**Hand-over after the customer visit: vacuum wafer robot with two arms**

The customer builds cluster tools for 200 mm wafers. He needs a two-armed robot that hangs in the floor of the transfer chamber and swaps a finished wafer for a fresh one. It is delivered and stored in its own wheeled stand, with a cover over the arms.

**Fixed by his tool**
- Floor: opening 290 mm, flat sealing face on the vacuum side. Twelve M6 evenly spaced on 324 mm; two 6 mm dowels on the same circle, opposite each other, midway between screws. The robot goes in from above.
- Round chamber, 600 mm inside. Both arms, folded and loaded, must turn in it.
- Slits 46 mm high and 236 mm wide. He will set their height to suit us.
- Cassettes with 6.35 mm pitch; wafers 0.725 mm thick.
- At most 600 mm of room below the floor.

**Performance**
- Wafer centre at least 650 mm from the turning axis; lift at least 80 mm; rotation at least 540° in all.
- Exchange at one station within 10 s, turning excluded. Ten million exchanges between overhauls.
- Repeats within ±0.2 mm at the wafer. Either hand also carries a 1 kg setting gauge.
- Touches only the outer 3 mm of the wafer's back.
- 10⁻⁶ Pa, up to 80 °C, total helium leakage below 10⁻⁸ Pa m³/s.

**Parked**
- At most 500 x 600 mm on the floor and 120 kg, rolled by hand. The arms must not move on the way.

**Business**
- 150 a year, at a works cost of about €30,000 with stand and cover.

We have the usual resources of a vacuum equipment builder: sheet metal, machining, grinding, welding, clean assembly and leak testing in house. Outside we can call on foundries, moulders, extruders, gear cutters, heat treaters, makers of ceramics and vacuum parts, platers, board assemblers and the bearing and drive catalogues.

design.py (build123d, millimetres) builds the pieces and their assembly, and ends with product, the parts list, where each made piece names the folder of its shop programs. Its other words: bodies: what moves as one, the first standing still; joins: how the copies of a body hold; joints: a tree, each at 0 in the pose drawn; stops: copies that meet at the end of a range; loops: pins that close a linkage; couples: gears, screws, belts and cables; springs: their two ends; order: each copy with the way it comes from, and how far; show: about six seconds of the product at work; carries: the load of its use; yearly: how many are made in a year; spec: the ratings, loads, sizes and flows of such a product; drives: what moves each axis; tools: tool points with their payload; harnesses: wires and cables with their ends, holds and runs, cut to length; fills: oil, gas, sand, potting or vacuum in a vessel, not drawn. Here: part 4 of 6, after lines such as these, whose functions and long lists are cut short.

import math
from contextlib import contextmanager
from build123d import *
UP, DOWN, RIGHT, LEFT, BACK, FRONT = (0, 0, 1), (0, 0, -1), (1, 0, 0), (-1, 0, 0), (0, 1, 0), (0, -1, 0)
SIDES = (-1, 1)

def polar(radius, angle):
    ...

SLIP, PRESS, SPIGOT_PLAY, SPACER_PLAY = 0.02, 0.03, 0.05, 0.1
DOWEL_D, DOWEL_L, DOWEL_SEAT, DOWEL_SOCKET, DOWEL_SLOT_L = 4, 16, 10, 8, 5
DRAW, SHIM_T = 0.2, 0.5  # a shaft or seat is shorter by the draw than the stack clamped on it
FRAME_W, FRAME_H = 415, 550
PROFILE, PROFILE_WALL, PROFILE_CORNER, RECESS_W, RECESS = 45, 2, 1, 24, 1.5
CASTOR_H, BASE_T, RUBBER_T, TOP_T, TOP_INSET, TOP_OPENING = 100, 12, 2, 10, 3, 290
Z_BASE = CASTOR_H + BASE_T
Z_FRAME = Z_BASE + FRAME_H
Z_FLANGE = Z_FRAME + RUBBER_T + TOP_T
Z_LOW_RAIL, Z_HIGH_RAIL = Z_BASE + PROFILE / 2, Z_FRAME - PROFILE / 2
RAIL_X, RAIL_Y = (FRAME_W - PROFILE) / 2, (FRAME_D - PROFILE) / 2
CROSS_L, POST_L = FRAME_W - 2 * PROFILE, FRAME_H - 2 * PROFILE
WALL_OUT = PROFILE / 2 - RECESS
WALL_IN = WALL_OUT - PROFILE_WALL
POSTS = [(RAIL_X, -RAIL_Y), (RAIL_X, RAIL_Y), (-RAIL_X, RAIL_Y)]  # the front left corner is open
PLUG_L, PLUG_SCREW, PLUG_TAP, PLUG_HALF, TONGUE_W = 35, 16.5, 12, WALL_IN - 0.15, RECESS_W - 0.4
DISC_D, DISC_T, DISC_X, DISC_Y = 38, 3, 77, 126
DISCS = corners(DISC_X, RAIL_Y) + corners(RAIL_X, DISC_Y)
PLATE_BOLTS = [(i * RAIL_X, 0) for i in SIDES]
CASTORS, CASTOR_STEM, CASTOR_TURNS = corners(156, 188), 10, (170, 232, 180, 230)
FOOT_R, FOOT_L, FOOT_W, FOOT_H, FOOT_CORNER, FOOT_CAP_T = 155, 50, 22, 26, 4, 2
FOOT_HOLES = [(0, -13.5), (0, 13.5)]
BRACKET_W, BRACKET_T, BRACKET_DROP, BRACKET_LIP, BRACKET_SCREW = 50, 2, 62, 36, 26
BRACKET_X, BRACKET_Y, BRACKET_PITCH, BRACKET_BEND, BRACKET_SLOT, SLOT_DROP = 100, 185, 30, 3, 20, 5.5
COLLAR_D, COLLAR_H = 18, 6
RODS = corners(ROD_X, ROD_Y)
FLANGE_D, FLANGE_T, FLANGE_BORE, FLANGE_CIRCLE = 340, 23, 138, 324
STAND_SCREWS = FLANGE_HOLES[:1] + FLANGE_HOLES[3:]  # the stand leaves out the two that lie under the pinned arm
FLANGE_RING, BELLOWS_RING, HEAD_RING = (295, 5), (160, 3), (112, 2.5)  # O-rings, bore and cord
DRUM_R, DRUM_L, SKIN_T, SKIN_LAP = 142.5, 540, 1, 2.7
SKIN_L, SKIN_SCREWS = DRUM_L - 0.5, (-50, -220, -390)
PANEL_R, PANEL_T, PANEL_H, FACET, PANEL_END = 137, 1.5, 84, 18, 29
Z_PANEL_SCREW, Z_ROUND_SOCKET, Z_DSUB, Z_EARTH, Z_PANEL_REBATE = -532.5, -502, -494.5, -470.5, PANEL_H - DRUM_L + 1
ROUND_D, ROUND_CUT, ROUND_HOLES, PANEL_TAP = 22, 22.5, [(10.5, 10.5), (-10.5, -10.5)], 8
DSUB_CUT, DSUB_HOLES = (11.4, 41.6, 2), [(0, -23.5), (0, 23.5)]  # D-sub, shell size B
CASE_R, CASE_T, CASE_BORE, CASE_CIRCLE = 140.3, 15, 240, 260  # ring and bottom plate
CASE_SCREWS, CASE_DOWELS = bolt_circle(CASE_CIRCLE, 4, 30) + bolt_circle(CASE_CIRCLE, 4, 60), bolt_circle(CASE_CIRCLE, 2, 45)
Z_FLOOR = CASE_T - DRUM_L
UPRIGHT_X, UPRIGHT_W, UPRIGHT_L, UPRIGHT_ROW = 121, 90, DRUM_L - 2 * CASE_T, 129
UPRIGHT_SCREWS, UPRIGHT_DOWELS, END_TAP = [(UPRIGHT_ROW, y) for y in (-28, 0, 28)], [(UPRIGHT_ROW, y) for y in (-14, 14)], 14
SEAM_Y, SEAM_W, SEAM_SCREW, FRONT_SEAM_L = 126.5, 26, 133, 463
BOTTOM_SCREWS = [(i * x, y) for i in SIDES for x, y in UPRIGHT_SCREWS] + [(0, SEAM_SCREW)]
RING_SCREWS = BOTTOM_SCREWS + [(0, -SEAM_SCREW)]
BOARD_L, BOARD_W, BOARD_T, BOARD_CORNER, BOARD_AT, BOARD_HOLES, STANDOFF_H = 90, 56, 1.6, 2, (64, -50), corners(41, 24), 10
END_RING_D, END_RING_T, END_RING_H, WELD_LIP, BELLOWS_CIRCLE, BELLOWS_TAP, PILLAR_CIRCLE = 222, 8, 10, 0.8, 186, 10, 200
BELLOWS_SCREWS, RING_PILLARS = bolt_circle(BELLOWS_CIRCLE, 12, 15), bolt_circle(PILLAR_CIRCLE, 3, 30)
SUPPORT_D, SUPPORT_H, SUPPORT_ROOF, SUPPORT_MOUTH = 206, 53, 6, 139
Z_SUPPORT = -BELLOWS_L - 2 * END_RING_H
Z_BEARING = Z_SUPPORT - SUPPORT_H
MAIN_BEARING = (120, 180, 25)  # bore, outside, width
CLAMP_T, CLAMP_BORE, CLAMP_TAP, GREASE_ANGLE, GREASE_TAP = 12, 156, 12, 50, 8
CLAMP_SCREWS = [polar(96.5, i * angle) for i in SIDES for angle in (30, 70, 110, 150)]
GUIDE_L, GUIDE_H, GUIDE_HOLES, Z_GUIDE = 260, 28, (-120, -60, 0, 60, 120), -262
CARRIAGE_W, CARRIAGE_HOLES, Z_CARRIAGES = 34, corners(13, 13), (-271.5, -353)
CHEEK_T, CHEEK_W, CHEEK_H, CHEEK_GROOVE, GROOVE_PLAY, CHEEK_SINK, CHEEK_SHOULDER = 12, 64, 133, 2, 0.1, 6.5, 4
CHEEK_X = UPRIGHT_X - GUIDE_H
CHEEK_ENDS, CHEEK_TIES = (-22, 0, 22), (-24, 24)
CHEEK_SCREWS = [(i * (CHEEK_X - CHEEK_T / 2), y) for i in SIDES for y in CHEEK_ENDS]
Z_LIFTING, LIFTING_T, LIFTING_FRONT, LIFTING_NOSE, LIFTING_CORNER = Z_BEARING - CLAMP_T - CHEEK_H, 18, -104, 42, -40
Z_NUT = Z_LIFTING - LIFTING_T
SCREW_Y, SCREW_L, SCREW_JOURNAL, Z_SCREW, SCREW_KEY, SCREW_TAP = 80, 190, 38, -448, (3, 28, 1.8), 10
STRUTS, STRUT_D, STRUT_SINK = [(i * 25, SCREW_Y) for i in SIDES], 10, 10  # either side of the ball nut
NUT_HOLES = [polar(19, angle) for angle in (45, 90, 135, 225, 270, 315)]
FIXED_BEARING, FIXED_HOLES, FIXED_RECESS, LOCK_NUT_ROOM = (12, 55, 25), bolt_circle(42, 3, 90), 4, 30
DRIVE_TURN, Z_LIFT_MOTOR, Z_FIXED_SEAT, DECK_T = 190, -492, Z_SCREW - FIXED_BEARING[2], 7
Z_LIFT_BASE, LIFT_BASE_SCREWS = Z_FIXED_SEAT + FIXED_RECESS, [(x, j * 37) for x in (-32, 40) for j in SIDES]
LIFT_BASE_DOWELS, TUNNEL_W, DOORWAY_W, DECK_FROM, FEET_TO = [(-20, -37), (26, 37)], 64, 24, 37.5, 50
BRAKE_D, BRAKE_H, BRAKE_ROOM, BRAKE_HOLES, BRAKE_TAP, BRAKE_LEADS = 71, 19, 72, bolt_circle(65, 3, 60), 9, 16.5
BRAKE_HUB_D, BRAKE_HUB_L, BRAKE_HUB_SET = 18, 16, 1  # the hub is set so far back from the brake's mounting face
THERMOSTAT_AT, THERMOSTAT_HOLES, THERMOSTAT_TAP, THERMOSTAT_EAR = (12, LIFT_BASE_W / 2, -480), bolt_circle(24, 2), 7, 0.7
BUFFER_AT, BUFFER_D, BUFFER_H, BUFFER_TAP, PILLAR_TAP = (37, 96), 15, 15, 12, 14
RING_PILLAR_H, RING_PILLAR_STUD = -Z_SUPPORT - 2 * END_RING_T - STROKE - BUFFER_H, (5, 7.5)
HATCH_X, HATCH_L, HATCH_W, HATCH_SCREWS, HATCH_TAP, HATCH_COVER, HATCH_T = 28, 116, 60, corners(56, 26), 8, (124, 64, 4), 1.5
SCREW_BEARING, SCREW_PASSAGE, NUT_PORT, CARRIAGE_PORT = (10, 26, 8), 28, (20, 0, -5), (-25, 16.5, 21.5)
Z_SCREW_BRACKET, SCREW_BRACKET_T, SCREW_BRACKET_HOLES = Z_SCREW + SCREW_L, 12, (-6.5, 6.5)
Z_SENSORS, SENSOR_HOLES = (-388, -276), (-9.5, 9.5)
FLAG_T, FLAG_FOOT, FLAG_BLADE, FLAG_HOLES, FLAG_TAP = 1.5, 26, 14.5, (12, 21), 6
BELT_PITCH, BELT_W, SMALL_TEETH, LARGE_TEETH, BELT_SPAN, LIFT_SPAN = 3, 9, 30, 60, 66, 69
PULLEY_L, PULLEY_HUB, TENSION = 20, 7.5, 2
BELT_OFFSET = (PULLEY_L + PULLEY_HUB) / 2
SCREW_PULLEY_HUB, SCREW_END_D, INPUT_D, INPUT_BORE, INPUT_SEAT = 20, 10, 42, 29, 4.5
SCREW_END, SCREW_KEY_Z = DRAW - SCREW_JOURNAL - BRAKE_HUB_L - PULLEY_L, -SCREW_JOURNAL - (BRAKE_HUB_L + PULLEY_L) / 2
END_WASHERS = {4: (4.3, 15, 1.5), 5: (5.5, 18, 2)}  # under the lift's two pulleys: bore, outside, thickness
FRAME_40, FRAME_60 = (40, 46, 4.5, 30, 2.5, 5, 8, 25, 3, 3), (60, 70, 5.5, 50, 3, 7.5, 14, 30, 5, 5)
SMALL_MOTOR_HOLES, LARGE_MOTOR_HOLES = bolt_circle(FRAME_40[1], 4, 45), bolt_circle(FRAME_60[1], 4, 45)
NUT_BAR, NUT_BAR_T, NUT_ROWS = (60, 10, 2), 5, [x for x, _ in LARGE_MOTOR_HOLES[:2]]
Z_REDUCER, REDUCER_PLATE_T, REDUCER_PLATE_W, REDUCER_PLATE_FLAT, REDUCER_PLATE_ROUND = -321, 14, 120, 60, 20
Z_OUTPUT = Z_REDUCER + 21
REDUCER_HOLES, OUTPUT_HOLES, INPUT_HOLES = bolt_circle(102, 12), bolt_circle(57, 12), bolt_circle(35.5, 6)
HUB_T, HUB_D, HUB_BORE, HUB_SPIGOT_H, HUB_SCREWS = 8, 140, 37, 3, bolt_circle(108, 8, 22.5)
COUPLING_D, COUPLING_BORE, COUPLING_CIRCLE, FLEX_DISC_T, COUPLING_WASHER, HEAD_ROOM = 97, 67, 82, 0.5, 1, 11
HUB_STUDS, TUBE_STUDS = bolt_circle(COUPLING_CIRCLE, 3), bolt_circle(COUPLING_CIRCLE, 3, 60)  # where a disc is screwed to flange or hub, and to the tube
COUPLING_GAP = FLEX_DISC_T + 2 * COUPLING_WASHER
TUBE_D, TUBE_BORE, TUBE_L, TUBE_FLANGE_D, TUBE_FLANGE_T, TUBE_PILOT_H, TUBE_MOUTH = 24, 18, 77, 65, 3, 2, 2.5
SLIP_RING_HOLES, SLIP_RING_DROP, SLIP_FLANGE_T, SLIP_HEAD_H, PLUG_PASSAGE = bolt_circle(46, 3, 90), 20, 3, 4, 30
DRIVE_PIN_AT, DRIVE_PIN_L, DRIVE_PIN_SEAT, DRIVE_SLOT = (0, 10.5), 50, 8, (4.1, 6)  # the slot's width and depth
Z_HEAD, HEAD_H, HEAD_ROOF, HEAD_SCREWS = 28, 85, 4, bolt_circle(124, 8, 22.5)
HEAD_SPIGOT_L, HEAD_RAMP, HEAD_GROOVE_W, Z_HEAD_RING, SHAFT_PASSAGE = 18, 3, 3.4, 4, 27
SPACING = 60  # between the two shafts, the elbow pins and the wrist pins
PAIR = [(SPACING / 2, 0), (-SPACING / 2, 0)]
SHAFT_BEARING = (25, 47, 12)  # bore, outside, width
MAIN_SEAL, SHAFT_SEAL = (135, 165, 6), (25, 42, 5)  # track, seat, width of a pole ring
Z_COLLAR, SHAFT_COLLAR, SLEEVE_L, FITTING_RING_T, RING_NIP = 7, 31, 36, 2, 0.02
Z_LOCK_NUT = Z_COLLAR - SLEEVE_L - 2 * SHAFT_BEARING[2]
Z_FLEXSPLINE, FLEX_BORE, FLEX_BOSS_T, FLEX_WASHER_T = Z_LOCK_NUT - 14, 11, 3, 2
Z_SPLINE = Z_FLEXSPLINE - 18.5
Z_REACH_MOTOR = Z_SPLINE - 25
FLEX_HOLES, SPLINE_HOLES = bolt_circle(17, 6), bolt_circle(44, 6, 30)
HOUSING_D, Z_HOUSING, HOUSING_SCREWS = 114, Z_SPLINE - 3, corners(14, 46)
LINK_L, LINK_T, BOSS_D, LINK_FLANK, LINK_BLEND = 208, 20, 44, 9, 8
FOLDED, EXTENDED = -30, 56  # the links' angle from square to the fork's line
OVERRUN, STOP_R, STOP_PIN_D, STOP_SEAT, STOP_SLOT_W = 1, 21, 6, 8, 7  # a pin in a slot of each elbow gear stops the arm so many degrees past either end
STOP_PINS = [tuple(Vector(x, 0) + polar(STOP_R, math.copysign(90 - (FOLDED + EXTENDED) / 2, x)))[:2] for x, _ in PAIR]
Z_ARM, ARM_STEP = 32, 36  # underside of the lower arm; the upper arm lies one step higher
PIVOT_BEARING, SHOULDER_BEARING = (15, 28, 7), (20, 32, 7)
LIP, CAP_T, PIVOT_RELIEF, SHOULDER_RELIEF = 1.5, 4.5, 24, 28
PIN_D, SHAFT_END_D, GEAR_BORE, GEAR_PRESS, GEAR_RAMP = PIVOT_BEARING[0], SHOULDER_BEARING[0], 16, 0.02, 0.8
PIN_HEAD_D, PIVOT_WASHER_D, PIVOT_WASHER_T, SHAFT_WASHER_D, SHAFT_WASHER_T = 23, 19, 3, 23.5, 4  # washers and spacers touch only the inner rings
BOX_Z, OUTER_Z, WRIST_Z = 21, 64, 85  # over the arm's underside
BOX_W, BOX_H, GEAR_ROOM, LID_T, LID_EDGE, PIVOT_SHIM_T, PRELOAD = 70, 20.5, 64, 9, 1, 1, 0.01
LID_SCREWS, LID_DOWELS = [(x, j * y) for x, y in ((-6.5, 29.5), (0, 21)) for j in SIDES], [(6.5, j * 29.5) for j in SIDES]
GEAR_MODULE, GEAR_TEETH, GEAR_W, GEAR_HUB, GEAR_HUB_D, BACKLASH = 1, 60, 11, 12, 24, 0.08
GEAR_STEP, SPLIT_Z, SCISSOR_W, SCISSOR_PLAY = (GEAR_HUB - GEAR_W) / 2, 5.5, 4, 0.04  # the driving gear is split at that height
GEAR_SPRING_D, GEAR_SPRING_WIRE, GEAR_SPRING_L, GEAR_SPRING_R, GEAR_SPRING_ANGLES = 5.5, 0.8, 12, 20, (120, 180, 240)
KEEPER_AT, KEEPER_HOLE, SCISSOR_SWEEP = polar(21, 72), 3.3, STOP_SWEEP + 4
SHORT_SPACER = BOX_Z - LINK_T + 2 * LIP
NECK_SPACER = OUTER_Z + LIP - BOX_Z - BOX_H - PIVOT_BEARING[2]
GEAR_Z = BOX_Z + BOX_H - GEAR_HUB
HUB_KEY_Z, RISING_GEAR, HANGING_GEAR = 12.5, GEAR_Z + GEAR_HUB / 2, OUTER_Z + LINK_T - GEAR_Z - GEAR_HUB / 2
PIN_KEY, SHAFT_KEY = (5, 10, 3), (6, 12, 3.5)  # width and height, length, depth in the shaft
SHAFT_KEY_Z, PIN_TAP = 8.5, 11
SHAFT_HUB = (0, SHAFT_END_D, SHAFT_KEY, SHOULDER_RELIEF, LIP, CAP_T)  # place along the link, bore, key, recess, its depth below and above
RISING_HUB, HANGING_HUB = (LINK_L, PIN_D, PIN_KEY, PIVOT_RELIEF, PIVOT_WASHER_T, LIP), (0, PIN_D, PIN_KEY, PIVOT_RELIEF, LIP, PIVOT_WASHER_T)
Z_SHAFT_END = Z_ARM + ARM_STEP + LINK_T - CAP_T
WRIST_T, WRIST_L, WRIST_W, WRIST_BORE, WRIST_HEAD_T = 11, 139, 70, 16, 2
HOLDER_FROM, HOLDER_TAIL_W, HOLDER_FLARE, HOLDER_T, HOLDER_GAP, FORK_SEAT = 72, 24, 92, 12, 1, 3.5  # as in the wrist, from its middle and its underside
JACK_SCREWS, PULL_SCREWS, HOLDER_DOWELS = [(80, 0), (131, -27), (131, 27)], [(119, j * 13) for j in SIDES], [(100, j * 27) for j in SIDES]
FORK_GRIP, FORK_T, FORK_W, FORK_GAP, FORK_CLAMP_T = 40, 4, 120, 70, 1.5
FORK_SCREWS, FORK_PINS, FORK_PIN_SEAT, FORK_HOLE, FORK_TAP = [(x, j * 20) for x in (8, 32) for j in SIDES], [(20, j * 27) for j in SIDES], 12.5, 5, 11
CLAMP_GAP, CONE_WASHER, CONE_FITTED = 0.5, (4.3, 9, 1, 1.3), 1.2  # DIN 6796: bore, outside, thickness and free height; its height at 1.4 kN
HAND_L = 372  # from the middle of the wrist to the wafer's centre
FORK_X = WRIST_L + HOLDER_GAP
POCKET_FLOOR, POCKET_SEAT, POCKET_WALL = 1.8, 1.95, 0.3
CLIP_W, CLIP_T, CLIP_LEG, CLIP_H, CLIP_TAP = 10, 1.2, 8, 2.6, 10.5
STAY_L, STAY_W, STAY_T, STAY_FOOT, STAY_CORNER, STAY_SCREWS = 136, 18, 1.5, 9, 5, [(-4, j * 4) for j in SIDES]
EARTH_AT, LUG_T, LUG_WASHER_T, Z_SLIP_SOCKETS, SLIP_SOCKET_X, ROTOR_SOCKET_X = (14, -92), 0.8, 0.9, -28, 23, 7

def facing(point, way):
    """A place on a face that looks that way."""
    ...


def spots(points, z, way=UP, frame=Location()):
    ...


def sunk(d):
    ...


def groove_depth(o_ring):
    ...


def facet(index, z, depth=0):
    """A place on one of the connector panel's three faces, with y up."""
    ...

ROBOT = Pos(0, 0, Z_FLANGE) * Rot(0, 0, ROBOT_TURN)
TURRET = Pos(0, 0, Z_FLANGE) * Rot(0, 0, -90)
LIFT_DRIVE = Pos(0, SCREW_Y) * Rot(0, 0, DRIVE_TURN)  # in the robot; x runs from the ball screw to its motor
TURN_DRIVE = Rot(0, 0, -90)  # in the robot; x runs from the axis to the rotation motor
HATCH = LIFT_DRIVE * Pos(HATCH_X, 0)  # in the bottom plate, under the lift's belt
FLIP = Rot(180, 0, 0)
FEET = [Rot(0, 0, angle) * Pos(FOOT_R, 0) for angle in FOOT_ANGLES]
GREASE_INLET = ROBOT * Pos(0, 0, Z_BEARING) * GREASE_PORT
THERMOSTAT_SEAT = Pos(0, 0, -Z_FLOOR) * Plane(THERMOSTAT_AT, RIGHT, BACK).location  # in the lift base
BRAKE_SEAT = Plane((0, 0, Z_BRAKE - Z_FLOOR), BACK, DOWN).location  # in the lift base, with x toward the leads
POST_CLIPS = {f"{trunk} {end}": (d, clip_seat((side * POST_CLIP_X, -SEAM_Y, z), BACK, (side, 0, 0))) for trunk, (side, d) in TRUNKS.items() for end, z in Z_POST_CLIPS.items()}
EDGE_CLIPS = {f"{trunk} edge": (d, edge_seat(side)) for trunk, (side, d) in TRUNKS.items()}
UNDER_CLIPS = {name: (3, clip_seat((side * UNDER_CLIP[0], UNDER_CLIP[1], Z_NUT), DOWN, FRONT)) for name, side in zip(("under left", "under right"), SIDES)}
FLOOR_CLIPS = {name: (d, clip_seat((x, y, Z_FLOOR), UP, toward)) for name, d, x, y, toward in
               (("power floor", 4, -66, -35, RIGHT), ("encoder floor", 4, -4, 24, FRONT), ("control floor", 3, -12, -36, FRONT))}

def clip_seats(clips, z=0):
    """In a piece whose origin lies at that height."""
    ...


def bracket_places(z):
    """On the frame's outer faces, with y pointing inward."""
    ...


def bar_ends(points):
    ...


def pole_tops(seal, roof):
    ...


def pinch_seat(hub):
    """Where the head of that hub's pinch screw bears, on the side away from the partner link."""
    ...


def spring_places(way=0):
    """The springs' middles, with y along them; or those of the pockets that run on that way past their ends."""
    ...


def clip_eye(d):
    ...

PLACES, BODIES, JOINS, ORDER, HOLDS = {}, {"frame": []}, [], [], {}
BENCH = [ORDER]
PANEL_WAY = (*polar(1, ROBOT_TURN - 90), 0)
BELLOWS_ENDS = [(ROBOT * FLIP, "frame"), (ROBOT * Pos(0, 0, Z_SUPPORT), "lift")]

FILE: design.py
def heading(place, way=UP):
    """That way of a place, in the product's frame."""
    return tuple(round(v, 6) + 0.0 for v in (place * Pos(way)).position - place.position)


def copies(piece, places, body="frame"):
    first = len(PLACES.setdefault(piece, []))
    PLACES[piece] += places
    names = [f"{piece}-{first + k + 1}" for k in range(len(places))]
    BODIES.setdefault(body, []).extend(names)
    return names


def put(names, way=UP, travel=600, **how):
    BENCH[-1].append({"put": names, **({"from": way, "travel": travel} if BENCH[-1] and not how else how)})
    return names


def fit(piece, place, body="frame", way=UP, **how):
    return put(copies(piece, [place], body), way, **how)[0]


def fit_all(piece, places, body="frame", **how):
    """Screws, nuts and the like: each comes in along its own axis."""
    names = copies(piece, places, body)
    for way in dict.fromkeys(map(heading, places)):
        put([name for name, place in zip(names, places) if heading(place) == way], way, **how)
    return names


def fit_beside(piece, places, body="frame", clear=25, sides=(PANEL_WAY, heading(ROBOT, BACK))):
    """Where its axis is blocked, each comes in from the nearest open side, and only so far along the axis."""
    names = copies(piece, places, body)
    nearest = [max(sides, key=lambda side: place.position.dot(Vector(side))) for place in places]
    for side in dict.fromkeys(nearest):
        put([name for name, way in zip(names, nearest) if way == side], path=[heading(places[0], (0, 0, clear)), tuple(Vector(side) * 250)])
    return names


def fit_unit(parts, place, way=UP, **how):
    return put([copies(piece, [place], body)[0] for piece, body in parts.items()], way, **how)


def fit_bearing(kind, place, shaft_body, housing_body, way):
    return fit_unit({f"{kind} inner": shaft_body, f"{kind} outer": housing_body}, place, way)


def join(kind, base, *others):
    JOINS.extend([other, base, kind] for other in others)


def fit_dowels(base, mouths, body="frame"):
    join("press", base, *fit_all("Dowel", [mouth * Pos(0, 0, -DOWEL_SEAT) for mouth in mouths], body))


def fit_clips(clips, body="frame"):
    for name, (d, seat) in clips.items():
        at, (x, z) = ROBOT * seat, clip_eye(d)
        HOLDS[name] = {"by": fit(f"Cable clip {d}", at, body, heading(at)), "at": (at * Pos(x, 0, z)).position, "along": heading(at, BACK)}
    for piece, z in (("Washer M4", CLIP_H), ("Screw M4x10", CLIP_H + 0.8)):
        fit_all(piece, [ROBOT * seat * Pos(0, 0, z) for seat in clip_seats(clips)], body)


@contextmanager
def group(name):
    BENCH.append([])
    yield
    ORDER.append({"group": name, "steps": BENCH.pop()})


ARMS = {"lower": (0, 1), "upper": (1, -1)}  # level, and the side of the fork's line on which the elbow lies
COPY = {}


def shaft_place(side):
    return TURRET * Pos(side * SPACING / 2, 0) * Rot(0, 0, side * (90 - FOLDED))


def build_seal(name, kind, seal, roof, body):
    """The pole rings are bonded to the magnet on a mandrel. The fluid is dosed into their bores before the shaft goes in."""
    upper, lower = (roof * Pos(0, 0, top - seal[2]) for top in pole_tops(seal, 0))
    with group(name):
        first = COPY[name] = fit(f"{kind} pole ring", upper, body)
        magnet = fit(f"{kind} seal magnet", lower * Pos(0, 0, seal[2]), body, DOWN)
        join("glue", magnet, first, fit(f"{kind} pole ring", lower, body, DOWN))
        for pole, way in ((upper, UP), (lower, DOWN)):
            fit(f"{kind} pole O-ring", pole * Pos(0, 0, seal[2] / 2), body, way)


def build_reach_shaft(arm, side):
    body, at, washer = f"{arm} inner drive", shaft_place(side), Z_FLEXSPLINE - FLEX_BOSS_T - FLEX_WASHER_T
    build_seal(f"{arm} seal", "Shaft", SHAFT_SEAL, at * Pos(0, 0, Z_HEAD - HEAD_ROOF), "turret")
    with group(f"{arm} shaft"):
        COPY[arm, "shaft"] = fit(f"{arm.title()} reach shaft", at, body)
        fit("Shaft shim", at * Pos(0, 0, Z_COLLAR), "turret", DOWN)
        fit_bearing("Shaft bearing", at * Pos(0, 0, Z_COLLAR - SHAFT_BEARING[2]), body, "turret", DOWN)
        fit("Inner sleeve", at * Pos(0, 0, Z_LOCK_NUT + SHAFT_BEARING[2]), body, DOWN)
        fit("Outer sleeve", at * Pos(0, 0, Z_LOCK_NUT + SHAFT_BEARING[2]), "turret", DOWN)
        fit_bearing("Shaft bearing", at * Pos(0, 0, Z_LOCK_NUT + SHAFT_BEARING[2]) * FLIP, body, "turret", DOWN)
        fit("Lock nut M25", at * Pos(0, 0, Z_LOCK_NUT) * FLIP, body, DOWN)
        COPY[arm, "flexspline"] = fit("Flexspline", at * Pos(0, 0, Z_SPLINE) * FLIP, body, DOWN)
        fit("Flexspline washer", at * Pos(0, 0, washer), body, DOWN)
        fit_all("Flexspline screw", spots(FLEX_HOLES, washer, DOWN, at), body)


def build_turret():
    for arm, (_, side) in ARMS.items():
        build_reach_shaft(arm, side)
    drives = {arm: TURRET * Rot(0, 0, 90 - 90 * side) * Pos(SPACING / 2, 0) for arm, (_, side) in ARMS.items()}
    with group("reach motors"):
        fit("Motor plate", TURRET * Pos(0, 0, Z_REACH_MOTOR), "turret")
        fit("Cable stay", TURRET * Pos(0, 0, Z_REACH_MOTOR), "turret", DOWN)
        fit_all("Screw M3x10", spots(STAY_SCREWS, Z_REACH_MOTOR - STAY_T, DOWN, TURRET), "turret")
        for arm, at in drives.items():
            rotor, motor, reducer = f"{arm} rotor", at * Pos(0, 0, Z_REACH_MOTOR) * Rot(0, 0, 180), at * Pos(0, 0, Z_SPLINE)
            COPY[arm, "motor"] = fit_unit({"Reach motor case": "turret", "Reach motor shaft": rotor}, motor, DOWN)
            fit_all("Screw M4x12", spots(SMALL_MOTOR_HOLES, -FRAME_40[5], DOWN, motor), "turret")
            COPY[arm, "generator"] = fit("Wave generator", reducer * FLIP, rotor)
            fit_all("Set screw M3x4", [reducer * facing((8, 0, -8), RIGHT)], rotor)
            fit("Large washer M3", reducer, rotor)
            fit("Screw M3x6", reducer * Pos(0, 0, 0.8), rotor)
    with group("turret"):
        fit("Head", TURRET * Pos(0, 0, Z_HEAD), "turret")
        fit("Head O-ring", TURRET * Pos(0, 0, Z_HEAD_RING), "turret", DOWN)
        for arm, (_, side) in ARMS.items():
            put([f"@{arm} seal"], DOWN)
            fit("Shaft seal spacer", shaft_place(side) * Pos(0, 0, Z_COLLAR + SHIM_T), "turret", DOWN)
            put([f"@{arm} shaft"], DOWN)
            fit("Fitting ring", shaft_place(side) * Pos(0, 0, Z_LOCK_NUT) * FLIP, "turret", DOWN)
        fit("Reducer housing", TURRET * Pos(0, 0, Z_HOUSING), "turret", DOWN)
        for at in drives.values():
            fit("Circular spline", at * Pos(0, 0, Z_SPLINE) * FLIP, "turret", DOWN)
            fit_all("Circular spline screw", spots(SPLINE_HOLES, Z_SPLINE - 6, DOWN, at), "turret")
        put(["@reach motors"], DOWN)
        fit_all("Screw M5x65", spots(HOUSING_SCREWS, Z_REACH_MOTOR, DOWN, TURRET), "turret")
        fit("Column", TURRET * Pos(0, 0, Z_BEARING), "turret", DOWN)
        fit_all("Vented screw M4x20", spots(HEAD_SCREWS, Z_HEAD - sunk(4), frame=TURRET), "turret")
        fit_bearing("Main bearing", ROBOT * Pos(0, 0, Z_BEARING), "turret", "lift", DOWN)  # it leads the column's teeth into the seal


def fit_belt_motor(name, at, body, rotor):
    """A 60 mm motor, bolted through a slotted deck, with its pulley."""
    COPY[name] = fit_unit({f"{name} motor case": body, f"{name} motor shaft": rotor}, at, heading(at, DOWN))
    fit_all("Nut bar", [at * Pos(0, y, DECK_T) for y in NUT_ROWS], body)
    fit_all("Screw M5x20", spots(LARGE_MOTOR_HOLES, -FRAME_60[5], DOWN, at), body)
    hub = at * Pos(0, 0, FRAME_60[7] - PULLEY_L)
    COPY[name, "pulley"] = fit("Motor pulley", hub, rotor, heading(at))
    fit_all("Set screw M4x5", [hub * facing((12, 0, PULLEY_HUB / 2), RIGHT)], rotor)


def guide_place(turn, z):
    return ROBOT * Rot(0, 0, turn) * Pos(UPRIGHT_X, 0, z) * Rot(0, -90, 0)


def clamp_disc(seats):
    """The outer washers and the screws of a coupling disc, which lies on a washer at each of those seats."""
    fit_all("Washer M5", [seat * Pos(0, 0, COUPLING_GAP - COUPLING_WASHER) for seat in seats], "turret")
    fit_all("Coupling screw", [seat * Pos(0, 0, COUPLING_GAP) for seat in seats], "turret")


def build_coupling_half(piece, z, studs):
    """The tube or the hub, with a disc screwed to its underside."""
    seats = spots(studs, z, DOWN, TURRET)
    with group(piece.lower()):
        fit(piece, TURRET * Pos(0, 0, z), "turret")
        fit_all("Washer M5", seats, "turret")
        fit("Coupling disc", TURRET * Pos(0, 0, z - COUPLING_WASHER - FLEX_DISC_T), "turret", DOWN)
        clamp_disc(seats)


def fit_coupling_half(piece, z, studs):
    seats = spots(studs, z - COUPLING_GAP, frame=TURRET)
    fit_all("Washer M5", seats, "turret")
    put([f"@{piece.lower()}"])
    clamp_disc(seats)

def build_lift():
    tube, hub = ("Coupling tube", Z_OUTPUT + HUB_T + COUPLING_GAP), ("Drive hub", Z_BEARING - HUB_T)
    build_coupling_half(*tube, TUBE_STUDS)
    build_coupling_half(*hub, HUB_STUDS)
    for turn in (0, 180):
        with group(f"cheek {turn}"):
            fit("Cheek", ROBOT * Rot(0, 0, turn) * Pos(CHEEK_X, 0, Z_LIFTING), "lift")
            for z in Z_CARRIAGES:
                at = guide_place(turn, z)
                fit("Guide carriage", at, "lift", heading(at, DOWN))
                fit_all("Screw M4x10", spots(CARRIAGE_HOLES, GUIDE_H + CHEEK_T - CHEEK_SINK, frame=at), "lift")
                fit_all("Grease nipple M4", [at * facing(CARRIAGE_PORT, BACK)], "lift")
    with group("lifting plate"):
        fit("Lifting plate", ROBOT * Pos(0, 0, Z_LIFTING), "lift")
        fit_belt_motor("Rotation", ROBOT * TURN_DRIVE * Pos(BELT_SPAN, 0, Z_LIFTING - DECK_T), "lift", "rotation rotor")
        fit("Limit flag", ROBOT * Pos(0, LIFTING_FRONT, Z_LIFTING), "lift", PANEL_WAY)
        fit_all("Screw M3x6", [ROBOT * facing((x, LIFTING_FRONT - FLAG_T, Z_LIFTING - DECK_T / 2), FRONT) for x in FLAG_HOLES], "lift")
        fit_clips(EDGE_CLIPS | UNDER_CLIPS, "lift")
    with group("lift frame"):
        reducer, pulley = ROBOT * Pos(0, 0, Z_REDUCER), Z_LIFTING - DECK_T + FRAME_60[7] - PULLEY_L
        fit("Reducer plate", reducer, "lift")
        fit_unit({"Rotation reducer case": "lift", "Rotation reducer output": "turret", "Rotation reducer input": "reducer input"}, reducer)
        fit_all("Screw M4x20", spots(REDUCER_HOLES, 9, frame=reducer), "lift")
        fit("Drive flange", TURRET * Pos(0, 0, Z_OUTPUT), "turret")
        fit("Cable tube", ROBOT * Pos(0, 0, Z_OUTPUT + HUB_T), "turret")
        fit_all("Screw M4x16", spots(OUTPUT_HOLES, Z_OUTPUT + HUB_T + TUBE_FLANGE_T, frame=ROBOT), "turret")
        fit_coupling_half(*tube, HUB_STUDS)
        fit_coupling_half(*hub, TUBE_STUDS)
        fit("Reducer pulley", ROBOT * Pos(0, 0, pulley), "reducer input", DOWN)
        fit_all("Screw M3x12", spots(INPUT_HOLES, pulley + PULLEY_HUB, DOWN, ROBOT), "reducer input")
        for turn in (0, 180):
            side = ROBOT * Rot(0, 0, turn)
            end = Plane((CHEEK_X - CHEEK_T + CHEEK_GROOVE - SHIM_T, 0, Z_REDUCER - REDUCER_PLATE_T / 2), BACK, RIGHT).location
            fit_all("Cheek shim", [side * end], "lift")
            put([f"@cheek {turn}"], heading(side, RIGHT))
            fit_all("Screw M5x16", [side * facing((CHEEK_X - sunk(5), y, Z_REDUCER - REDUCER_PLATE_T / 2), RIGHT) for y in CHEEK_TIES], "lift")
        fit("Bearing clamp", ROBOT * Pos(0, 0, Z_BEARING), "lift")
        fit_all("Screw M5x16", spots(CHEEK_SCREWS, Z_BEARING - sunk(5), frame=ROBOT), "lift")
        put(["@lifting plate"], DOWN)
        fit("Timing belt", ROBOT * TURN_DRIVE * Pos(0, 0, pulley + BELT_OFFSET), "lift", in_place="wound")  # endless, and bent over its pulleys
        fit_all("Screw M5x30", spots(CHEEK_SCREWS, Z_NUT, DOWN, ROBOT), "lift")
    build_seal("main seal", "Main", MAIN_SEAL, ROBOT * Pos(0, 0, Z_SUPPORT - SUPPORT_ROOF), "lift")
    capsule = ROBOT * Pos(0, 0, Z_NUT - SLIP_RING_DROP)
    with group("slip ring"):
        _, rotor = fit_unit({"Slip ring case": "lift", "Slip ring rotor": "turret"}, capsule)
        join("press", rotor, fit("Drive pin", capsule * Pos(*DRIVE_PIN_AT, SLIP_HEAD_H - DRIVE_PIN_SEAT), "turret"))
    with group("lift"):
        fit("Lifting support", ROBOT * Pos(0, 0, Z_BEARING), "lift")
        fit_all("Grease nipple M6", [GREASE_INLET], "lift")
        put(["@main seal"], DOWN)
        fit("Main seal spacer", ROBOT * Pos(0, 0, Z_BEARING + MAIN_BEARING[2]), "lift", DOWN)
        put(["@turret"], DOWN)
        put(["@lift frame"], DOWN)
        fit_beside("Screw M5x16", spots(CLAMP_SCREWS, Z_BEARING - CLAMP_T + sunk(5), DOWN, ROBOT), "lift")
        fit_beside("Screw M5x16", spots(HUB_SCREWS, Z_BEARING - HUB_T, DOWN, TURRET), "turret")
        fit_all("Slip ring standoff", spots(SLIP_RING_HOLES, Z_NUT, DOWN, ROBOT), "lift")
        put(["@slip ring"], DOWN)
        fit_all("Screw M4x10", spots(SLIP_RING_HOLES, -SLIP_FLANGE_T, DOWN, capsule), "lift")
    with group("bellows"):
        bellows = fit("Bellows", ROBOT * Pos(0, 0, Z_SUPPORT + END_RING_H), "lift")
        fit("Bellows ring", *BELLOWS_ENDS[0])
        join("weld", bellows, fit("Bellows ring", *BELLOWS_ENDS[1], DOWN))  # micro-plasma; the upper ring, of another body, is welded too
        for end, body in BELLOWS_ENDS:
            fit("Bellows O-ring", end * Pos(0, 0, groove_depth(BELLOWS_RING) / 2), body, heading(end, DOWN))


def build_case():
    for turn in (0, 180):
        with group(f"upright {turn}"):
            side, rail = ROBOT * Rot(0, 0, turn), guide_place(turn, Z_GUIDE)
            fit_dowels(fit("Upright", side), [side * end for end in bar_ends(UPRIGHT_DOWELS)])
            fit("Guide rail", rail, way=heading(rail))
            fit_all("Screw M4x16", spots([(x, 0) for x in GUIDE_HOLES], 9.7, frame=rail))
    with group("cage"):
        fit_dowels(fit("Case ring", ROBOT), spots(CASE_DOWELS, 0, frame=ROBOT))
        for turn in (0, 180):
            put([f"@upright {turn}"], DOWN)
        fit("Front seam post", ROBOT, way=DOWN)
        for z in Z_SENSORS:
            sensor = ROBOT * Pos(0, -SEAM_Y, z)
            fit("Limit sensor", sensor, way=heading(sensor, BACK))
            fit_all("Screw M3x12", [sensor * facing((x, 6, 0), BACK) for x in SENSOR_HOLES])
        fit_clips(POST_CLIPS)
        fit("Rear seam post", ROBOT, way=DOWN)
        fit_all("Screw M6x20", spots(RING_SCREWS, -sunk(6), frame=ROBOT))
    drive = ROBOT * LIFT_DRIVE
    seat, screw = drive * Pos(0, 0, Z_FIXED_SEAT), drive * Pos(0, 0, Z_SCREW) * Rot(0, 0, 90)
    pulley, brake = screw * Pos(0, 0, -SCREW_JOURNAL - BRAKE_HUB_L) * FLIP, drive * Pos(0, 0, Z_FLOOR) * BRAKE_SEAT
    with group("screw pulley"):
        fit("Screw pulley", pulley, "ball screw")
        fit_all("Set screw M4x5", [pulley * facing((0, (SLIP - SCREW_END_D) / 2 - 5, PULLEY_HUB / 2), FRONT)], "ball screw")
    with group("lift drive"):
        motor = drive * Pos(LIFT_SPAN, 0, Z_LIFT_MOTOR) * Rot(0, 180, 0)
        fit_dowels(fit("Lift base", drive * Pos(0, 0, Z_FLOOR)), spots(LIFT_BASE_DOWELS, Z_FLOOR, DOWN, drive))
        fit_belt_motor("Lift", motor, "frame", "lift rotor")
        fit_all("End washer M5", [motor * Pos(0, 0, FRAME_60[7])], "lift rotor")
        fit_all("Screw M5x10", [motor * Pos(0, 0, FRAME_60[7] + END_WASHERS[5][2])], "lift rotor")
        fit_unit({"Fixed support case": "frame", "Fixed support inner": "ball screw"}, seat)
        fit_all("Screw M6x35", spots(FIXED_HOLES, FIXED_BEARING[2], frame=seat))
        spindle = copies("Ball screw", [screw], "ball screw")
        put(spindle + copies("Ball nut", [ROBOT * Pos(0, SCREW_Y, Z_NUT)], "lift"))
        fit_all("Grease nipple M6", [ROBOT * Pos(0, SCREW_Y, Z_NUT) * facing(NUT_PORT, RIGHT)], "lift")
        fit("Lock nut M12", seat * FLIP, "ball screw", DOWN)
        fit("Key 3x28", screw * Pos(SCREW_END_D / 2 - SCREW_KEY[2], 0, SCREW_KEY_Z), "ball screw", path=[heading(screw, (4, 0, 0)), (0, 0, -60)])
        fit_unit({"Brake case": "frame", "Brake rotor": "ball screw"}, brake, DOWN)
        fit_all("Screw M3x25", spots(BRAKE_HOLES, BRAKE_H, frame=brake))
        put(["@screw pulley"], DOWN)
        fit_all("End washer M4", [pulley * Pos(0, 0, PULLEY_L)], "ball screw")
        fit_all("Screw M4x10", [pulley * Pos(0, 0, PULLEY_L + END_WASHERS[4][2])], "ball screw")
        fit("Lift belt", drive * Pos(0, 0, Z_SCREW - SCREW_JOURNAL - BRAKE_HUB_L - BELT_OFFSET), in_place="wound")  # endless, and bent over its pulleys
        fit("Stop pillar", ROBOT * Pos(*BUFFER_AT, Z_LIFT_BASE))
        COPY["low stop"] = fit("Buffer", ROBOT * Pos(*BUFFER_AT, Z_NUT - BUFFER_H))
        fit_bearing("Screw bearing", drive * Pos(0, 0, Z_SCREW_BRACKET), "ball screw", "frame", UP)
        join("snap", *spindle, fit("Circlip", drive * Pos(0, 0, Z_SCREW_BRACKET + SCREW_BEARING[2]), "ball screw"))
    with group("bottom"):
        board = ROBOT * Pos(*BOARD_AT, Z_FLOOR + STANDOFF_H)
        fit("Bottom plate", ROBOT * Pos(0, 0, -DRUM_L))
        put(["@lift drive"])
        fit_all("Screw M5x20", spots(LIFT_BASE_SCREWS, sunk(5) - DRUM_L, DOWN, drive))
        fit_all("Board standoff", spots(BOARD_HOLES, -STANDOFF_H, frame=board))
        fit("Interface board", board)
        fit_all("Screw M3x6", spots(BOARD_HOLES, BOARD_T, frame=board))
        fit_clips(FLOOR_CLIPS)
        thermostat = drive * Pos(0, 0, Z_FLOOR) * THERMOSTAT_SEAT
        fit_all("Thermostat", [thermostat])
        fit_all("Screw M3x6", spots(THERMOSTAT_HOLES, THERMOSTAT_EAR, frame=thermostat))
        fit("Spring washer M4", ROBOT * Pos(*EARTH_AT, Z_FLOOR + LUG_T))
        COPY["earth"] = fit("Screw M4x10", ROBOT * Pos(*EARTH_AT, Z_FLOOR + LUG_T + LUG_WASHER_T))
        hatch = ROBOT * HATCH * Pos(0, 0, -DRUM_L - HATCH_T)
        fit("Hatch cover", hatch, way=DOWN)
        fit_all("Button screw M3x6", spots(HATCH_SCREWS, 0, DOWN, hatch))
    with group("panel"):
        fit("Connector panel", ROBOT * Pos(0, 0, -DRUM_L))
        for index, socket in enumerate(("Power socket", "Encoder socket")):
            at = ROBOT * facet(index, Z_ROUND_SOCKET, PANEL_T)
            fit(socket, at, way=heading(at, DOWN))
            fit_all("Button screw M3x6", spots(ROUND_HOLES, PANEL_T, frame=at))
        at = ROBOT * facet(-1, Z_DSUB)
        fit("Signal socket", at, way=heading(at))
        fit_all("Jack screw", spots(DSUB_HOLES, 1, frame=at))


def build_drive():
    with group("drive"):
        fit("Flange", ROBOT)
        put(["@bellows"], DOWN)
        fit_beside("Screw M5x16", spots(BELLOWS_SCREWS, -END_RING_T, DOWN, ROBOT))
        put(["@lift"], DOWN)
        fit_beside("Screw M5x16", spots(BELLOWS_SCREWS, Z_SUPPORT + END_RING_T, frame=ROBOT), "lift")
        for end, body in BELLOWS_ENDS:
            fit_beside("Ring pillar", spots(RING_PILLARS, END_RING_T, frame=end), body)
            COPY[body, "buffers"] = fit_beside("Buffer", spots(RING_PILLARS, END_RING_T + RING_PILLAR_H, frame=end), body)
        put(["@cage"], DOWN)
        fit_all("Screw M6x25", spots(CASE_SCREWS, -CASE_T, DOWN, ROBOT))
        fit("Screw bracket", ROBOT * Pos(0, SCREW_Y, Z_SCREW_BRACKET), way=heading(ROBOT, RIGHT))
        fit_all("Screw M5x20", [ROBOT * facing((x, CASE_R - sunk(5), Z_SCREW_BRACKET + SCREW_BRACKET_T / 2), BACK) for x in SCREW_BRACKET_HOLES])
        for x, y in STRUTS:
            fit("Nut strut", ROBOT * Pos(x, y, Z_LIFTING), "lift", heading(ROBOT, BACK))
        fit_all("Screw M6x150", spots(STRUTS, Z_NUT + STRUT_SINK, DOWN, ROBOT), "lift")
        put(["@bottom"], DOWN)
        fit_all("Screw M6x20", spots(BOTTOM_SCREWS, sunk(6) - DRUM_L, DOWN, ROBOT))
        for holes, step in ((NUT_HOLES[:3], 19), (NUT_HOLES[3:], -8)):
            path = [heading(ROBOT, move) for move in ((0, 0, -27), (0, step, 0), (250, 0, 0))]
            fit_all("Screw M5x20", spots(holes, Z_NUT - 10, DOWN, ROBOT * Pos(0, SCREW_Y)), "lift", path=path)
        put(["@panel"], PANEL_WAY)
        fit_all("Button screw M3x8", [ROBOT * facet(index, Z_PANEL_SCREW) for index in (-1, 0, 1)])
        fit_all("Washer M5", [ROBOT * facet(0, Z_EARTH)])
        fit_all("Earth screw", [ROBOT * facet(0, Z_EARTH, -1)])
        inner = fit("Inner skin", ROBOT * Pos(0, 0, -DRUM_L), way=heading(ROBOT, RIGHT))
        fit("Outer skin", ROBOT * Pos(0, 0, -DRUM_L), way=heading(ROBOT, LEFT))
        fit_all("Button screw M3x8", [ROBOT * facing((0, j * DRUM_R, z), (0, j, 0)) for j in SIDES for z in SKIN_SCREWS])
        for piece, angle, z in (("Warning label", 9, 226), ("Warning label", 9, 178), ("Rating plate", 31.5, 137), ("Serial label", 9, 136)):
            join("glue", inner, fit(piece, Pos(0, 0, z) * Rot(0, 0, angle), way=FRONT))
        fit("Flange O-ring", ROBOT * Pos(0, 0, groove_depth(FLANGE_RING) / 2), way=DOWN)


def build_member(name, piece, at, axis, screw_way, plug="Joint plug"):
    """A cross rail or post with a plug in each end; gives the places of the screws that join it to the side rails."""
    half = (POST_L if piece == "Post" else CROSS_L) / 2
    ends = [at * Plane(Vector(axis) * i * half, x_dir=screw_way, z_dir=Vector(axis) * i).location for i in SIDES]
    with group(name):
        COPY[name] = fit(piece, at)
        fit_all(plug, ends)
        fit_all("Joint screw", [end * facing((WALL_OUT, 0, -PLUG_SCREW), RIGHT) for end in ends])
    return [end * Pos(0, 0, RECESS + PROFILE_WALL) for end in ends]


def build_stand():
    for level, z, screw_way, plug in (("Lower", Z_LOW_RAIL, UP, "Joint plug"), ("Upper", Z_HIGH_RAIL, DOWN, "Leg plug")):
        screws = [place for end, turn in (("front", 0), ("rear", 180))
                  for place in build_member(f"{level} {end}", f"{level} cross rail", Rot(0, 0, turn) * Pos(0, -RAIL_Y, z), RIGHT, screw_way, plug)]
        with group(f"{level} rails"):
            COPY[f"{level} left"] = fit(f"{level} left rail", Pos(-RAIL_X, 0, z))
            put([f"@{level} front"], RIGHT)
            put([f"@{level} rear"], RIGHT)
            COPY[f"{level} right"] = fit(f"{level} right rail", Pos(RAIL_X, 0, z), way=RIGHT)
            fit_all("Joint screw", screws)
    posts = [build_member(f"post {k}", "Post", Pos(x, y, Z_BASE + FRAME_H / 2) * Rot(0, 0, 0 if x > 0 else 180), UP, RIGHT) for k, (x, y) in enumerate(POSTS)]
    bracket_holes = [[at * facing((i * BRACKET_PITCH / 2, 0, 0), FRONT) for i in SIDES] for at in bracket_places(Z_HIGH_RAIL)]
    with group("frame"):
        put(["@Lower rails"])
        for k in range(len(POSTS)):
            put([f"@post {k}"])
        fit_all("Joint screw", [foot for foot, _ in posts])
        put(["@Upper rails"])
        fit_all("Joint screw", [top for _, top in posts])
        for k, holes in enumerate(bracket_holes):
            join("crimp", COPY["Upper " + ("front", "rear", "left", "right")[k // 2]], *fit_all("Rivet nut", [hole * Pos(0, 0, -RECESS) for hole in holes]))
    put(copies("Base plate", [Pos(0, 0, CASTOR_H)]))
    for k, (castor, turn) in enumerate(zip(CASTORS, CASTOR_TURNS), 1):
        at = Pos(*castor, CASTOR_H)
        put(copies("Castor stem", [at]) + [copies(f"Castor {part}", [at * Rot(0, 0, turn)], f"castor {part} {k}")[0] for part in ("fork", "wheel", "pedal")], DOWN)
    put(["@frame"])
    fit_beside("Disc sleeve", spots(DISCS, Z_BASE), clear=70, sides=(LEFT, RIGHT, FRONT, BACK))
    fit_beside("Clamp disc", spots(DISCS, Z_BASE + PROFILE), sides=(LEFT, RIGHT, FRONT, BACK))
    fit_beside("Screw M6x60", spots(DISCS, Z_BASE + PROFILE + DISC_T), clear=70, sides=(LEFT, RIGHT, FRONT, BACK))
    for end, j in zip(("front", "rear"), SIDES):
        join("glue", COPY[f"Upper {end}"], fit("Rubber strip", Pos(0, j * RAIL_Y, Z_FRAME)))
    for side, i in zip(("left", "right"), SIDES):
        join("glue", COPY[f"Upper {side}"], fit("Rubber pad", Pos(i * RAIL_X, 0, Z_FRAME)))
    fit_all("Bolt sleeve", spots(PLATE_BOLTS, Z_HIGH_RAIL - WALL_IN))
    with group("top plate"):
        join("press", fit("Top plate", Pos(0, 0, Z_FRAME + RUBBER_T)), *fit_all("Guide rod", spots(RODS, Z_FLANGE)))
    put(["@top plate"])
    fit_all("Bolt collar", spots(PLATE_BOLTS, Z_FLANGE))
    fit_all("Plate bolt", spots(PLATE_BOLTS, Z_FLANGE + COLLAR_H))
    fit_beside("Washer M8", spots(PLATE_BOLTS, Z_HIGH_RAIL - WALL_OUT, DOWN), sides=(LEFT, RIGHT))
    fit_beside("Nut M8", spots(PLATE_BOLTS, Z_HIGH_RAIL - WALL_OUT - 1.6, DOWN), sides=(LEFT, RIGHT))
    fit_all("Plate bracket", bracket_places(Z_FLANGE))
    seats = [hole * Pos(0, 0, BRACKET_T) for holes in bracket_holes for hole in holes] + [at * Pos(0, BRACKET_SCREW, BRACKET_T) for at in bracket_places(Z_FLANGE)]
    fit_all("Washer M5", seats)
    fit_all("Screw M5x16", [seat * Pos(0, 0, 1) for seat in seats[:16]])
    fit_all("Screw M5x12", [seat * Pos(0, 0, 1) for seat in seats[16:]])
    for foot in FEET:
        fit("Foot block", foot * Pos(0, 0, Z_BASE), travel=60)
        fit("Foot cap", foot * Pos(0, 0, Z_BASE + FOOT_H), travel=60)
        fit_all("Screw M6x40", spots(FOOT_HOLES, Z_BASE + FOOT_H + FOOT_CAP_T, frame=foot), travel=60)
    put(["@drive"])
    fit_all("Screw M6x25", spots(STAND_SCREWS, FLANGE_T - sunk(6), frame=ROBOT))


def arm_places(level, side):
    """Drive and follower pivots at shoulder and elbow, each with x along its link; the elbow box; the wrist."""
    base, angle = TURRET * Pos(0, 0, Z_ARM + level * ARM_STEP), side * (90 - FOLDED)
    x, y = polar(LINK_L, angle)
    inner = [base * Pos(i * side * SPACING / 2, 0) * Rot(0, 0, angle) for i in (1, -1)]
    outer = [base * Pos(x + i * side * SPACING / 2, y, OUTER_Z) * Rot(0, 0, -angle) for i in SIDES]
    return *inner, *outer, base * Pos(x, y, BOX_Z), base * Pos(2 * x, 0, WRIST_Z)


def fit_bearing_pair(kind, link, mouth, shaft_body, link_body):
    """The liner drops into the link at 150 C; once it is cold, the bearings go in back to back."""
    join("press", link, fit(f"{kind} liner", mouth * Pos(0, 0, -LINK_T), link_body, heading(mouth, DOWN)))
    for turn in (FLIP, Location()):
        fit_bearing(f"{kind} bearing", mouth * Pos(0, 0, -CAP_T - PIVOT_BEARING[2]) * turn, shaft_body, link_body, heading(mouth))


def close_pin(end, body):
    fit_all("Pivot washer", [end], body)
    fit_all("Countersunk screw M4x12", [end * Pos(0, 0, PIVOT_WASHER_T)], body)


def close_pivot(mouth, pin_body, link_body):
    close_pin(mouth * Pos(0, 0, -CAP_T), pin_body)
    fit_all("Pivot cap", [mouth * Pos(0, 0, -CAP_T)], link_body)


def fit_pin_key(pin, z, body):
    fit("Key 5x10", pin * Pos(PIN_D / 2 - PIN_KEY[2], 0, z), body, heading(pin, RIGHT))


def pinch(link, shaft, seat, body):
    fit_all("Screw M6x20", [seat], body, travel=100)
    join("clamp", shaft, link)


def build_arm(arm, level, side):
    other = "upper" if arm == "lower" else "lower"
    inner_drive, inner_follower, outer_drive, outer_follower, box, wrist = arm_places(level, side)
    drive, follower, driven, trailer, elbow, hand = (f"{arm} {part}" for part in ("inner drive", "inner follower", "outer drive", "outer follower", "elbow box", "hand"))
    top, far = Pos(0, 0, LINK_T), Pos(LINK_L, 0) * FLIP
    rising, hanging = inner_drive * Pos(LINK_L, 0) * Rot(0, 0, 180), outer_drive * top * FLIP
    with group(f"{arm} rising pin"):
        gear, split = (inner_drive * Pos(LINK_L, 0, GEAR_Z + z) for z in (0, SPLIT_Z))
        rising_pin = fit("Rising pin", rising, drive)
        fit_pin_key(rising, RISING_GEAR, drive)
        hub = COPY[arm, "driving gear"] = fit("Driving gear", gear, drive)
        join("press", rising_pin, hub)
        put(copies("Gear spring", [split * at * facing((0, -GEAR_SPRING_L / 2, 0), BACK) for at in spring_places()], drive))
        fit("Scissor gear", split, drive)
        join("snap", hub, fit("Gear circlip", split * Pos(0, 0, SCISSOR_W), drive))
        join("press", hub, fit("Keeper pin", gear * Pos(*KEEPER_AT, GEAR_STEP), drive))
    with group(f"{arm} hanging pin"):
        hanging_pin = fit("Hanging pin", hanging, driven)
        fit_pin_key(hanging, HANGING_GEAR, driven)
        COPY[arm, "driven gear"] = fit("Elbow gear", outer_drive * Pos(0, 0, GEAR_Z - OUTER_Z), driven, DOWN)
        join("press", hanging_pin, COPY[arm, "driven gear"])
    with group(f"{arm} lid"):
        fit("Elbow lid", box * Pos(0, 0, BOX_H), elbow)
        for i, body in ((side, drive), (-side, driven)):
            seat = box * Pos(i * SPACING / 2, 0, BOX_H + PIVOT_BEARING[2])
            fit("Pivot shim", seat, elbow, DOWN)
            fit_bearing("Pivot bearing", seat * FLIP, body, elbow, DOWN)
    with group(f"{arm} box"):
        case = COPY[arm, "box"] = fit("Elbow box", box, elbow)
        for i, body in ((side, drive), (-side, driven)):
            fit_bearing("Pivot bearing", box * Pos(i * SPACING / 2, 0, LIP), body, elbow, UP)
        fit_dowels(case, spots(LID_DOWELS, BOX_H, frame=box), elbow)
        COPY[arm, "stops"] = fit_all("Stop pin", spots(STOP_PINS[::side], BOX_H - GEAR_HUB - STOP_SEAT, frame=box), elbow)
        join("press", case, *COPY[arm, "stops"])
        for unit in ("rising pin", "hanging pin", "lid"):
            put([f"@{arm} {unit}"])
        fit_all("Screw M3x12", spots(LID_SCREWS, BOX_H + LID_T - sunk(3), frame=box), elbow)
    with group(driven):
        forearm = fit("Outer drive link", outer_drive, driven)
        fit_bearing_pair("Pivot", forearm, outer_drive * far, hand, driven)
    with group(trailer):
        link = fit("Outer follower link", outer_follower, trailer)
        fit_bearing_pair("Pivot", link, outer_follower * top, drive, trailer)
        fit_bearing_pair("Pivot", link, outer_follower * far, hand, trailer)
    with group(follower):
        link = fit("Inner follower link", inner_follower, follower)
        fit_bearing_pair("Pivot", link, inner_follower * far, driven, follower)
        fit_bearing_pair("Shoulder", link, inner_follower * top, f"{other} inner drive", follower)
        fit("Shoulder cap", inner_follower * Pos(0, 0, LINK_T - CAP_T), follower)
    with group(hand):
        join("press", fit("Wrist", wrist, hand), *fit_all("Wrist pin", spots(PAIR, WRIST_T, frame=wrist), hand))
        fit_all("Set screw M6x12", spots(JACK_SCREWS, WRIST_T, frame=wrist), hand)
    with group(f"{arm} arm"):
        put([f"@{arm} box"])
        fit("Short spacer", rising * Pos(0, 0, LINK_T - LIP), drive, DOWN)
        fit_pin_key(rising, HUB_KEY_Z, drive)
        COPY[arm, "link"] = fit("Inner drive link", inner_drive, drive, DOWN)
        close_pin(rising * Pos(0, 0, PIVOT_WASHER_T) * FLIP, drive)
        pinch(COPY[arm, "link"], rising_pin, inner_drive * pinch_seat(RISING_HUB), drive)
        fit("Neck spacer", hanging * Pos(0, 0, LINK_T - LIP), driven)
        fit_pin_key(hanging, HUB_KEY_Z, driven)
        put([f"@{driven}"])
        close_pin(hanging * Pos(0, 0, PIVOT_WASHER_T) * FLIP, driven)
        pinch(forearm, hanging_pin, outer_drive * pinch_seat(HANGING_HUB), driven)
        fit("Neck spacer", outer_follower * Pos(0, 0, LIP - NECK_SPACER), drive)
        put([f"@{trailer}"])
        close_pivot(outer_follower * top, drive, trailer)
        fit("Short spacer", inner_follower * Pos(LINK_L, 0, LINK_T - LIP), driven, DOWN)
        put([f"@{follower}"], DOWN)
        close_pivot(inner_follower * far, driven, follower)
        fit_all("Short spacer", spots(PAIR, LIP - SHORT_SPACER, frame=wrist), hand)
        put([f"@{hand}"])
        close_pivot(outer_drive * far, hand, driven)
        close_pivot(outer_follower * far, hand, trailer)
    at = inner_drive * Pos(SHAFT_END_D / 2 - SHAFT_KEY[2], 0, SHAFT_KEY_Z)
    fit("Key 6x12", at, drive, heading(at, RIGHT))


def build_fork(arm, wrist):
    """Clamped to its holder on the bench, and levelled on the robot with the arm extended."""
    hand, seat, forward = f"{arm} hand", wrist * Pos(FORK_X, 0, FORK_SEAT), heading(TURRET, (500, 0, 0))
    with group(f"{arm} fork"):
        holder = fit("Fork holder", wrist, hand)
        fit_dowels(holder, spots(HOLDER_DOWELS, -HOLDER_GAP, frame=wrist), hand)
        for piece, at in zip(("Dowel", "Diamond pin"), FORK_PINS):
            join("press", holder, fit(piece, seat * Pos(*at, -FORK_PIN_SEAT), hand))
        COPY[arm, "fork"] = fit("Fork", wrist * Pos(HAND_L, 0, FORK_SEAT), hand)
        fit("Fork clamp", seat * Pos(0, 0, FORK_T), hand)
        fit_all("Conical spring washer M4", spots(FORK_SCREWS, FORK_T + FORK_CLAMP_T, frame=seat), hand)
        fit_all("Button screw M4x16", spots(FORK_SCREWS, FORK_T + FORK_CLAMP_T + CONE_FITTED, frame=seat), hand)
    put([f"@{arm} fork"], path=[(0, 0, -7), forward])
    fit_all("Screw M5x16", spots(PULL_SCREWS, WRIST_T - sunk(5), frame=wrist), hand, path=[(0, 0, 23), forward])
    if arm == "lower":
        join("rests", COPY[arm, "fork"], fit("Wafer", wrist * Pos(HAND_L, 0, FORK_SEAT + POCKET_SEAT), hand, path=[(0, 0, 12), forward]))

def build_arms():
    build_arm("lower", *ARMS["lower"])
    put(["@lower arm"])
    for arm, (_, side) in ARMS.items():
        fit("Shoulder spacer", shaft_place(side) * Pos(0, 0, Z_ARM + LINK_T - CAP_T), f"{arm} inner drive")
    build_arm("upper", *ARMS["upper"])
    put(["@upper arm"], path=[(0, 0, 18), heading(TURRET, (0, -80, 0)), (0, 0, 300)])
    for arm, (_, side) in ARMS.items():
        fit("Shaft washer", shaft_place(side) * Pos(0, 0, Z_SHAFT_END), f"{arm} inner drive")
        fit("Countersunk screw M6x16", shaft_place(side) * Pos(0, 0, Z_SHAFT_END + SHAFT_WASHER_T), f"{arm} inner drive")
    for arm, (level, side) in ARMS.items():
        inner_drive, *_, wrist = arm_places(level, side)
        pinch(COPY[arm, "link"], COPY[arm, "shaft"], inner_drive * pinch_seat(SHAFT_HUB), f"{arm} inner drive")
        build_fork(arm, wrist)
